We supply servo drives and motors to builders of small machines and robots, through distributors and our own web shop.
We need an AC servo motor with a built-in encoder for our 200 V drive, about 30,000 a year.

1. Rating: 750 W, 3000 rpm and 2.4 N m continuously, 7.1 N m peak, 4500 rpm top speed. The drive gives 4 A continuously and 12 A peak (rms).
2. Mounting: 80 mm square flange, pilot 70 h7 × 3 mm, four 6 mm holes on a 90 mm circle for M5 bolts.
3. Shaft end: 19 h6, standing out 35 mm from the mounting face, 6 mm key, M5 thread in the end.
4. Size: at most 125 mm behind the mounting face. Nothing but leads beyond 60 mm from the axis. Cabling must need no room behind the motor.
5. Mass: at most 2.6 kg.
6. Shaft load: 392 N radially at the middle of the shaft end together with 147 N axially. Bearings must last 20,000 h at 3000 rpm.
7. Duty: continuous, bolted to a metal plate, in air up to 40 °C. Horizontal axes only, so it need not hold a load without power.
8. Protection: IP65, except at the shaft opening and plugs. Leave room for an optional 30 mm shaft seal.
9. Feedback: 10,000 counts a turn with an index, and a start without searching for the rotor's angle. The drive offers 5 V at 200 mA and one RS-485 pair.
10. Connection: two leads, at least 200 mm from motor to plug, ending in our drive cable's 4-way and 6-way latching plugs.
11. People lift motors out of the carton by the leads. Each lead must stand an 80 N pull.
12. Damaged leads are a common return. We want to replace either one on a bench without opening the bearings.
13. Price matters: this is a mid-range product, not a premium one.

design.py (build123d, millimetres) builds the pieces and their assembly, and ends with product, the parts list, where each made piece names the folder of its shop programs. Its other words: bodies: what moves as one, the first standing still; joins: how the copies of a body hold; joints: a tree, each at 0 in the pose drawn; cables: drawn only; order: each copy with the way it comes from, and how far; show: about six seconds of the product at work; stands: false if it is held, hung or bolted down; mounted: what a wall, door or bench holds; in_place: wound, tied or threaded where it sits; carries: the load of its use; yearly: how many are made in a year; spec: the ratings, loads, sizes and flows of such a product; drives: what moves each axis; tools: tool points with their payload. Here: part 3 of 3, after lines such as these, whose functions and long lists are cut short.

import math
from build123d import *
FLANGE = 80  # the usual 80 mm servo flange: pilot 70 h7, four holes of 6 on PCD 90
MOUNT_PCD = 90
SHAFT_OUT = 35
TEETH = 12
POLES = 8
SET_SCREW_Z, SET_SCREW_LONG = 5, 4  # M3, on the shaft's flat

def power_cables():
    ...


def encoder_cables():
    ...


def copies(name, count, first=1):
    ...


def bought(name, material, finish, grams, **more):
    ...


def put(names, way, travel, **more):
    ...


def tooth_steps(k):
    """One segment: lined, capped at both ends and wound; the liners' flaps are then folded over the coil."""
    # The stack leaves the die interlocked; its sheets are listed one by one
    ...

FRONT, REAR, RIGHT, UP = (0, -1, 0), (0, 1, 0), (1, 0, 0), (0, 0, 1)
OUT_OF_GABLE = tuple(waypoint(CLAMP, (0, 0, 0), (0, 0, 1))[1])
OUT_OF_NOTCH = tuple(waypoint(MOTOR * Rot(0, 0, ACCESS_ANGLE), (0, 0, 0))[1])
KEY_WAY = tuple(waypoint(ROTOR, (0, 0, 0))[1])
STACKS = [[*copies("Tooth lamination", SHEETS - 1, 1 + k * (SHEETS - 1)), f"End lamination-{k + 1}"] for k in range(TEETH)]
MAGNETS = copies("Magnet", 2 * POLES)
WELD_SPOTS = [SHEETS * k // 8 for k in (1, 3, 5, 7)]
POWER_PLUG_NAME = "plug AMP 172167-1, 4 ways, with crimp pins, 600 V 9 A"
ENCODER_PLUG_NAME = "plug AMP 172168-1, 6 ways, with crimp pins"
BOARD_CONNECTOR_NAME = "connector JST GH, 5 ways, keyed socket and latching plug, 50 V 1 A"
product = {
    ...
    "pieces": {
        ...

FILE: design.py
        "Hub set screw": {"bought": f"ISO4026 M3x{SET_SCREW_LONG}"},
        "Cover screw": {"bought": "ISO7045 M3x8", "finish": "blackened steel"},
        "Outlet screw": {"bought": "ISO7045 M3x10", "finish": "blackened steel"},
        "Earth screw": {"bought": "ISO7045 M3x5"},
        "Board screw": {"bought": "TAPPING 2.2x6.5"},
        "Clamp screw": {"bought": "TAPPING 2.2x6.5", "finish": "blackened steel"},
        "Cover limiter": bought("split compression limiter M3, 3.2 x 4.5 x 3", "zinc steel", "zinc steel", 0.2),
        "Outlet limiter": bought("split compression limiter M3, 3.2 x 4.5 x 5.5", "zinc steel", "zinc steel", 0.3),
        "Lead ferrule": bought("flanged crimp ferrule for 7 mm cable, flange 9.6", "brass, tinned", "tin", 0.4),
        "Encoder ferrule": bought("flanged crimp ferrule for 6.4 mm cable, flange 9.6", "brass, tinned", "tin", 0.4),
        "Earth lug": bought("crimp ring terminal M3, bare, 1.25 mm2", "copper, tinned", "tin", 0.5),
        "Earth washer": bought("spring lock washer M3, DIN 127 B, 3.1 x 6.2 x 0.8", "zinc steel", "zinc steel", 0.114),
        "Dust tape": bought("self-adhesive polyimide tape 8 x 6", "polyimide", "#b9791c plastic", 0.01),
        "Code disc": bought("encoder disc 33 x 10 x 0.76, D bore, chrome on glass, 2500 lines with index and UVW tracks", "glass", "clear", 1.5),
        "Light source": bought("collimated encoder LED, TO-46 with glass lens, point source 0.08, 850 nm, 50 mA at most, 125 C, formed leads", "steel", "nickel", 0.3),
        "Detector": bought("phased-array encoder detector, optoQFN 5 x 5, 5 V, outputs ABZ and UVW, LED current control", "epoxy resin", "black plastic", 0.1),
        "Board socket": bought(BOARD_CONNECTOR_NAME, "PA6", "#efe9d6 plastic", 0.2),
        "Board plug": bought(BOARD_CONNECTOR_NAME, "PA6", "white plastic", 0.1),
        "Power plug": bought(POWER_PLUG_NAME, "PA6", "#f1ebda plastic", 1.5),
        "Power contact": bought(POWER_PLUG_NAME, "phosphor bronze", "tin", 0.2),
        "Encoder plug": bought(ENCODER_PLUG_NAME, "PA6", "#f1ebda plastic", 2.1),
        "Encoder contact": bought(ENCODER_PLUG_NAME, "phosphor bronze", "tin", 0.2),
        "Power sleeve": bought("heat-shrink sleeve 9 x 29", "polyolefin", "black rubber", 0.4),
        "Encoder sleeve": bought("heat-shrink sleeve 8 x 35", "polyolefin", "black rubber", 0.4),
        "Wire marker": bought("wire marker ring for 1.8 mm wire", "PVC", "#f6a81c plastic", 0.1),
        "Rating label": bought("self-adhesive polyester label 43 x 30", "PET", "#dce9f7 plastic", 0.2),
        "Warning label": bought("self-adhesive polyester label 20 x 11, printed with the hot-surface sign", "PET", "#ece8b4 plastic", 0.03),
        "Encoder label": bought("self-adhesive polyester label 26 x 17", "PET", "white plastic", 0.06),
    },
    "bodies": {
        "stator": ["Frame-1"],
        "rotor": ["Shaft-1", "Key-1", "Core key-1", *copies("Rotor core", 2), *MAGNETS, "Magnet wrap-1", *copies("Balance weight", 2), "Front bearing inner ring-1",
                  "Rear bearing inner ring-1", "Circlip-1", "Encoder hub-1", "Code disc-1", "Hub screw-1", "Hub set screw-1"],
    },
    "joins": [
        *[[a, b, "press"] for stack in STACKS for a, b in zip(stack, stack[1:])],  # peg in pit, in the die
        *[[STACKS[k - 1][spot], STACKS[k][spot], "weld"] for k in range(TEETH) for spot in WELD_SPOTS],  # laser spots in the seams' grooves, made after winding; each spans a few sheets
        # The closed ring is also shrunk into the frame; no single sheet has that grip, so only the pin and the adhesive are listed
        *[[STACKS[k][0], "Encapsulation-1", "glue"] for k in range(TEETH)],
        ["Encapsulation-1", "Frame-1", "glue"], ["Stator pin-1", "Frame-1", "press"],
        *[[name, "Encapsulation-1", "glue"] for name in (*copies("Tooth insulator", 2 * TEETH), *copies("Slot liner", 2 * TEETH), "Connection board-1")],
        *[[name, "Connection board-1", "solder"] for name in (*copies("Coil", TEETH), *copies("Phase terminal", 3))],
        *[[name, "Shaft-1", "press"] for name in ("Key-1", "Core key-1", "Rotor core-1", "Rotor core-2", "Front bearing inner ring-1", "Rear bearing inner ring-1")],
        *[[name, f"Rotor core-{1 + k // POLES}", "glue"] for k, name in enumerate(MAGNETS)],
        *[["Magnet wrap-1", name, "glue"] for name in MAGNETS],
        ["Balance weight-1", "Rotor core-1", "glue"], ["Balance weight-2", "Rotor core-2", "glue"],
        ["Code disc-1", "Encoder hub-1", "glue"],
        ["Light source-1", "Dust ring-1", "glue"], ["Dust ring-1", "Encoder base-1", "glue"], ["Dust tape-1", "Dust ring-1", "glue"],
        ["Window grommet-1", "Frame-1", "press"],
        *[[name, "Encoder cover-1", "press"] for name in copies("Cover limiter", 4)], *[[name, "Power outlet-1", "press"] for name in copies("Outlet limiter", 2)],
        # Thread-locking adhesive. The other machine screws get it too, but for the earth screw, and are not listed
        ["Hub screw-1", "Shaft-1", "glue"], ["Hub set screw-1", "Encoder hub-1", "glue"],
        *[[name, "Encoder board-1", "solder"] for name in ("Light source-1", "Detector-1", "Board socket-1")],
        ["Rating label-1", "Frame-1", "glue"], ["Warning label-1", "Frame-1", "glue"], ["Encoder label-1", "Encoder cover-1", "glue"],
    ],
    "joints": [{"name": "shaft", "type": "hinge", "on": "stator", "moves": "rotor", "at": [0, 0, FLANGE / 2], "axis": list(FRONT)}],
    "drives": [{"joint": "shaft", "by": ["Coil-1", "Magnet-1"], "rated": 2.4, "peak": 7.1, "speed": 27000, "brake": False}],
    "tools": [{"on": "Shaft-1", "at": [0, -SHAFT_OUT / 2, FLANGE / 2], "payload_kg": 40}],
    # The drive is a unit of its own; it holds the fuses, the overload protection, the dynamic brake and the stop circuit.
    # Rail 1: three-phase PWM from the drive, 200 V, 4 A rated and 12 A peak: power plug, wires U red, V white and W black (0.75 mm2),
    #   forked terminals, connection board, four coils in series a phase, star point on the board. The green wire earths the frame at a screw of its own.
    # Rail 2: 5 V, 0.15 A at most, from the drive: encoder plug, white and black wires, board socket; it feeds light source, detector, controller and line driver.
    #   The position returns over RS-485 on the light blue and purple pair; the fifth wire is the shield. There is no brake and no fan.
    "cables": power_cables() + encoder_cables(),
    "order": [
        *[{"group": f"tooth {k + 1}", "steps": tooth_steps(k)} for k in range(TEETH)],
        {"group": "connection board", "steps": [put("Connection board-1", REAR, 10), put(copies("Phase terminal", 3), REAR, 5)]},
        {"group": "stator ring", "steps": [
            *[put(f"@tooth {k + 1}", REAR, 65) for k in range(TEETH)],  # a ring chuck closes all twelve at once from outside
            put("@connection board", REAR, 15), {"put": ["Encapsulation-1"], "in_place": "poured"}]},  # in a mould, under vacuum
        put("Frame-1", UP, 10), put("Stator pin-1", RIGHT, 8),
        put("@stator ring", REAR, 75),
        put("Window grommet-1", RIGHT, 10), put("Outlet gasket-1", RIGHT, 10),
        # The finished power lead is laid on: its phase wires go in through the grommet and are soldered into their forks from the open rear
        put("Power bush-1", RIGHT, 10), put("Lead ferrule-1", RIGHT, 10),
        put("Earth lug-1", RIGHT, 10), put("Earth washer-1", RIGHT, 10), put("Earth screw-1", RIGHT, 10),
        {"group": "power outlet", "steps": [put("Power outlet-1", RIGHT, 10), put(copies("Outlet limiter", 2), (-1, 0, 0), 8)]},
        put("@power outlet", RIGHT, 15), put(copies("Outlet screw", 2), RIGHT, 20),
        {"group": "rear bracket", "steps": [
            put("Rear bracket-1", REAR, 10), put("Rear O-ring-1", FRONT, 8), put(["Rear bearing inner ring-1", "Rear bearing outer ring-1"], FRONT, 12),
            put("Bearing retainer-1", FRONT, 8), put(copies("Retainer screw", 3), REAR, 20)]},
        {"group": "rotor", "steps": [
            put("Shaft-1", UP, 10), put("Core key-1", KEY_WAY, 8), put("Rotor core-1", REAR, 80), put("Rotor core-2", REAR, 60),
            put(MAGNETS[:POLES], FRONT, 65), put(MAGNETS[POLES:], REAR, 55), {"put": ["Magnet wrap-1"], "in_place": "wound"},
            put("Balance weight-1", FRONT, 62), put("Balance weight-2", REAR, 35),
            put(["Front bearing inner ring-1", "Front bearing outer ring-1"], FRONT, 55),
            put("@rear bracket", REAR, 25), put("Circlip-1", REAR, 15)]},  # sleeve and pliers reach the inner ring through the bracket's hole
        put("@rotor", REAR, 125),
        put(copies("Bracket screw", 4, 5), REAR, 25),
        {"group": "front bracket", "steps": [put("Front bracket-1", FRONT, 10), put("Front O-ring-1", REAR, 8), put("Wave washer-1", REAR, 15)]},
        put("@front bracket", FRONT, 55),
        put(copies("Bracket screw", 4), FRONT, 25),
        # The encoder is built and tried on a dummy shaft in a clean room; the disc is centred on its tracks while its glue sets on the bare hub
        {"group": "disc", "steps": [put("Encoder hub-1", REAR, 10), put("Code disc-1", REAR, 8), put("Hub set screw-1", KEY_WAY, 16)]},
        {"group": "dust ring", "steps": [put("Dust ring-1", REAR, 10), put("Light source-1", FRONT, 15)]},
        {"group": "encoder board", "steps": [put("Encoder board-1", REAR, 10), put("Detector-1", FRONT, 5), put(["Board socket-1", "Board plug-1"], REAR, 8)]},
        {"group": "encoder", "steps": [
            put("Encoder base-1", REAR, 15), put("@dust ring", REAR, 15), put("@disc", REAR, 18), put("@encoder board", REAR, 10), put(copies("Board screw", 3), REAR, 15)]},
        put("@encoder", REAR, 15), put("Hub screw-1", REAR, 15),
        put("Dust tape-1", OUT_OF_NOTCH, 5),  # once the shaft has been turned to the notch and the set screw tightened through it
        put(copies("Base screw", 2), REAR, 20),  # timing: direct current from U to V holds the rotor, and the base is turned to the edge of track U and clamped
        # The encoder lead's board plug goes in through the cover's hole, and into its socket while the cover is held off
        {"group": "cover", "steps": [put("Encoder cover-1", REAR, 10), put(copies("Cover limiter", 4), FRONT, 6)]},
        put("Cover gasket-1", REAR, 22), put("@cover", REAR, 25), put(copies("Cover screw", 4), REAR, 30),
        put("Encoder bush-1", OUT_OF_GABLE, 10), put("Encoder ferrule-1", OUT_OF_GABLE, 10), put("Encoder lead clamp-1", OUT_OF_GABLE, 10), put(copies("Clamp screw", 2), OUT_OF_GABLE, 12),
        # Sleeves, marker, plugs, bushes, ferrules and clamp are threaded on their leads beforehand, and ferrules and contacts crimped
        put(["Power sleeve-1", "Encoder sleeve-1", "Wire marker-1"], UP, 10),
        put(["Power plug-1", *copies("Power contact", 4)], UP, 15), put(["Encoder plug-1", *copies("Encoder contact", 5)], UP, 15),
        put("Key-1", KEY_WAY, 10),
        put("Rating label-1", RIGHT, 5), put(["Warning label-1", "Encoder label-1"], UP, 5),
    ],
    "show": [
        {"move": {"shaft": 90}, "seconds": 0.7}, {"move": {"shaft": 180}, "seconds": 0.7}, {"move": {"shaft": -180}, "seconds": 1.2},
        {"move": {"shaft": 1260}, "seconds": 2.6, "steady": True}, {"move": {"shaft": 1440}, "seconds": 0.8},
    ],
    "carries": [{"on": ["Shaft-1"], "newtons": 392}],
    "stands": False,
    "mounted": ["Front bracket-1"],  # the flange is bolted to the machine
    "spec": {
        "grams": 2300, "volts": 200, "watts": 750,
        "ip": 65,  # but for the shaft's opening and the plugs
        "mates": [["Front bracket-1", f"PCD {MOUNT_PCD}"], ["Shaft-1", "M5"]],
        "loads": [{"on": "Shaft-1", "newtons": 147, "way": list(REAR), "at": [0, -SHAFT_OUT, FLANGE / 2]}, {"joint": "shaft", "newton_metres": 7.1}],
    },
}
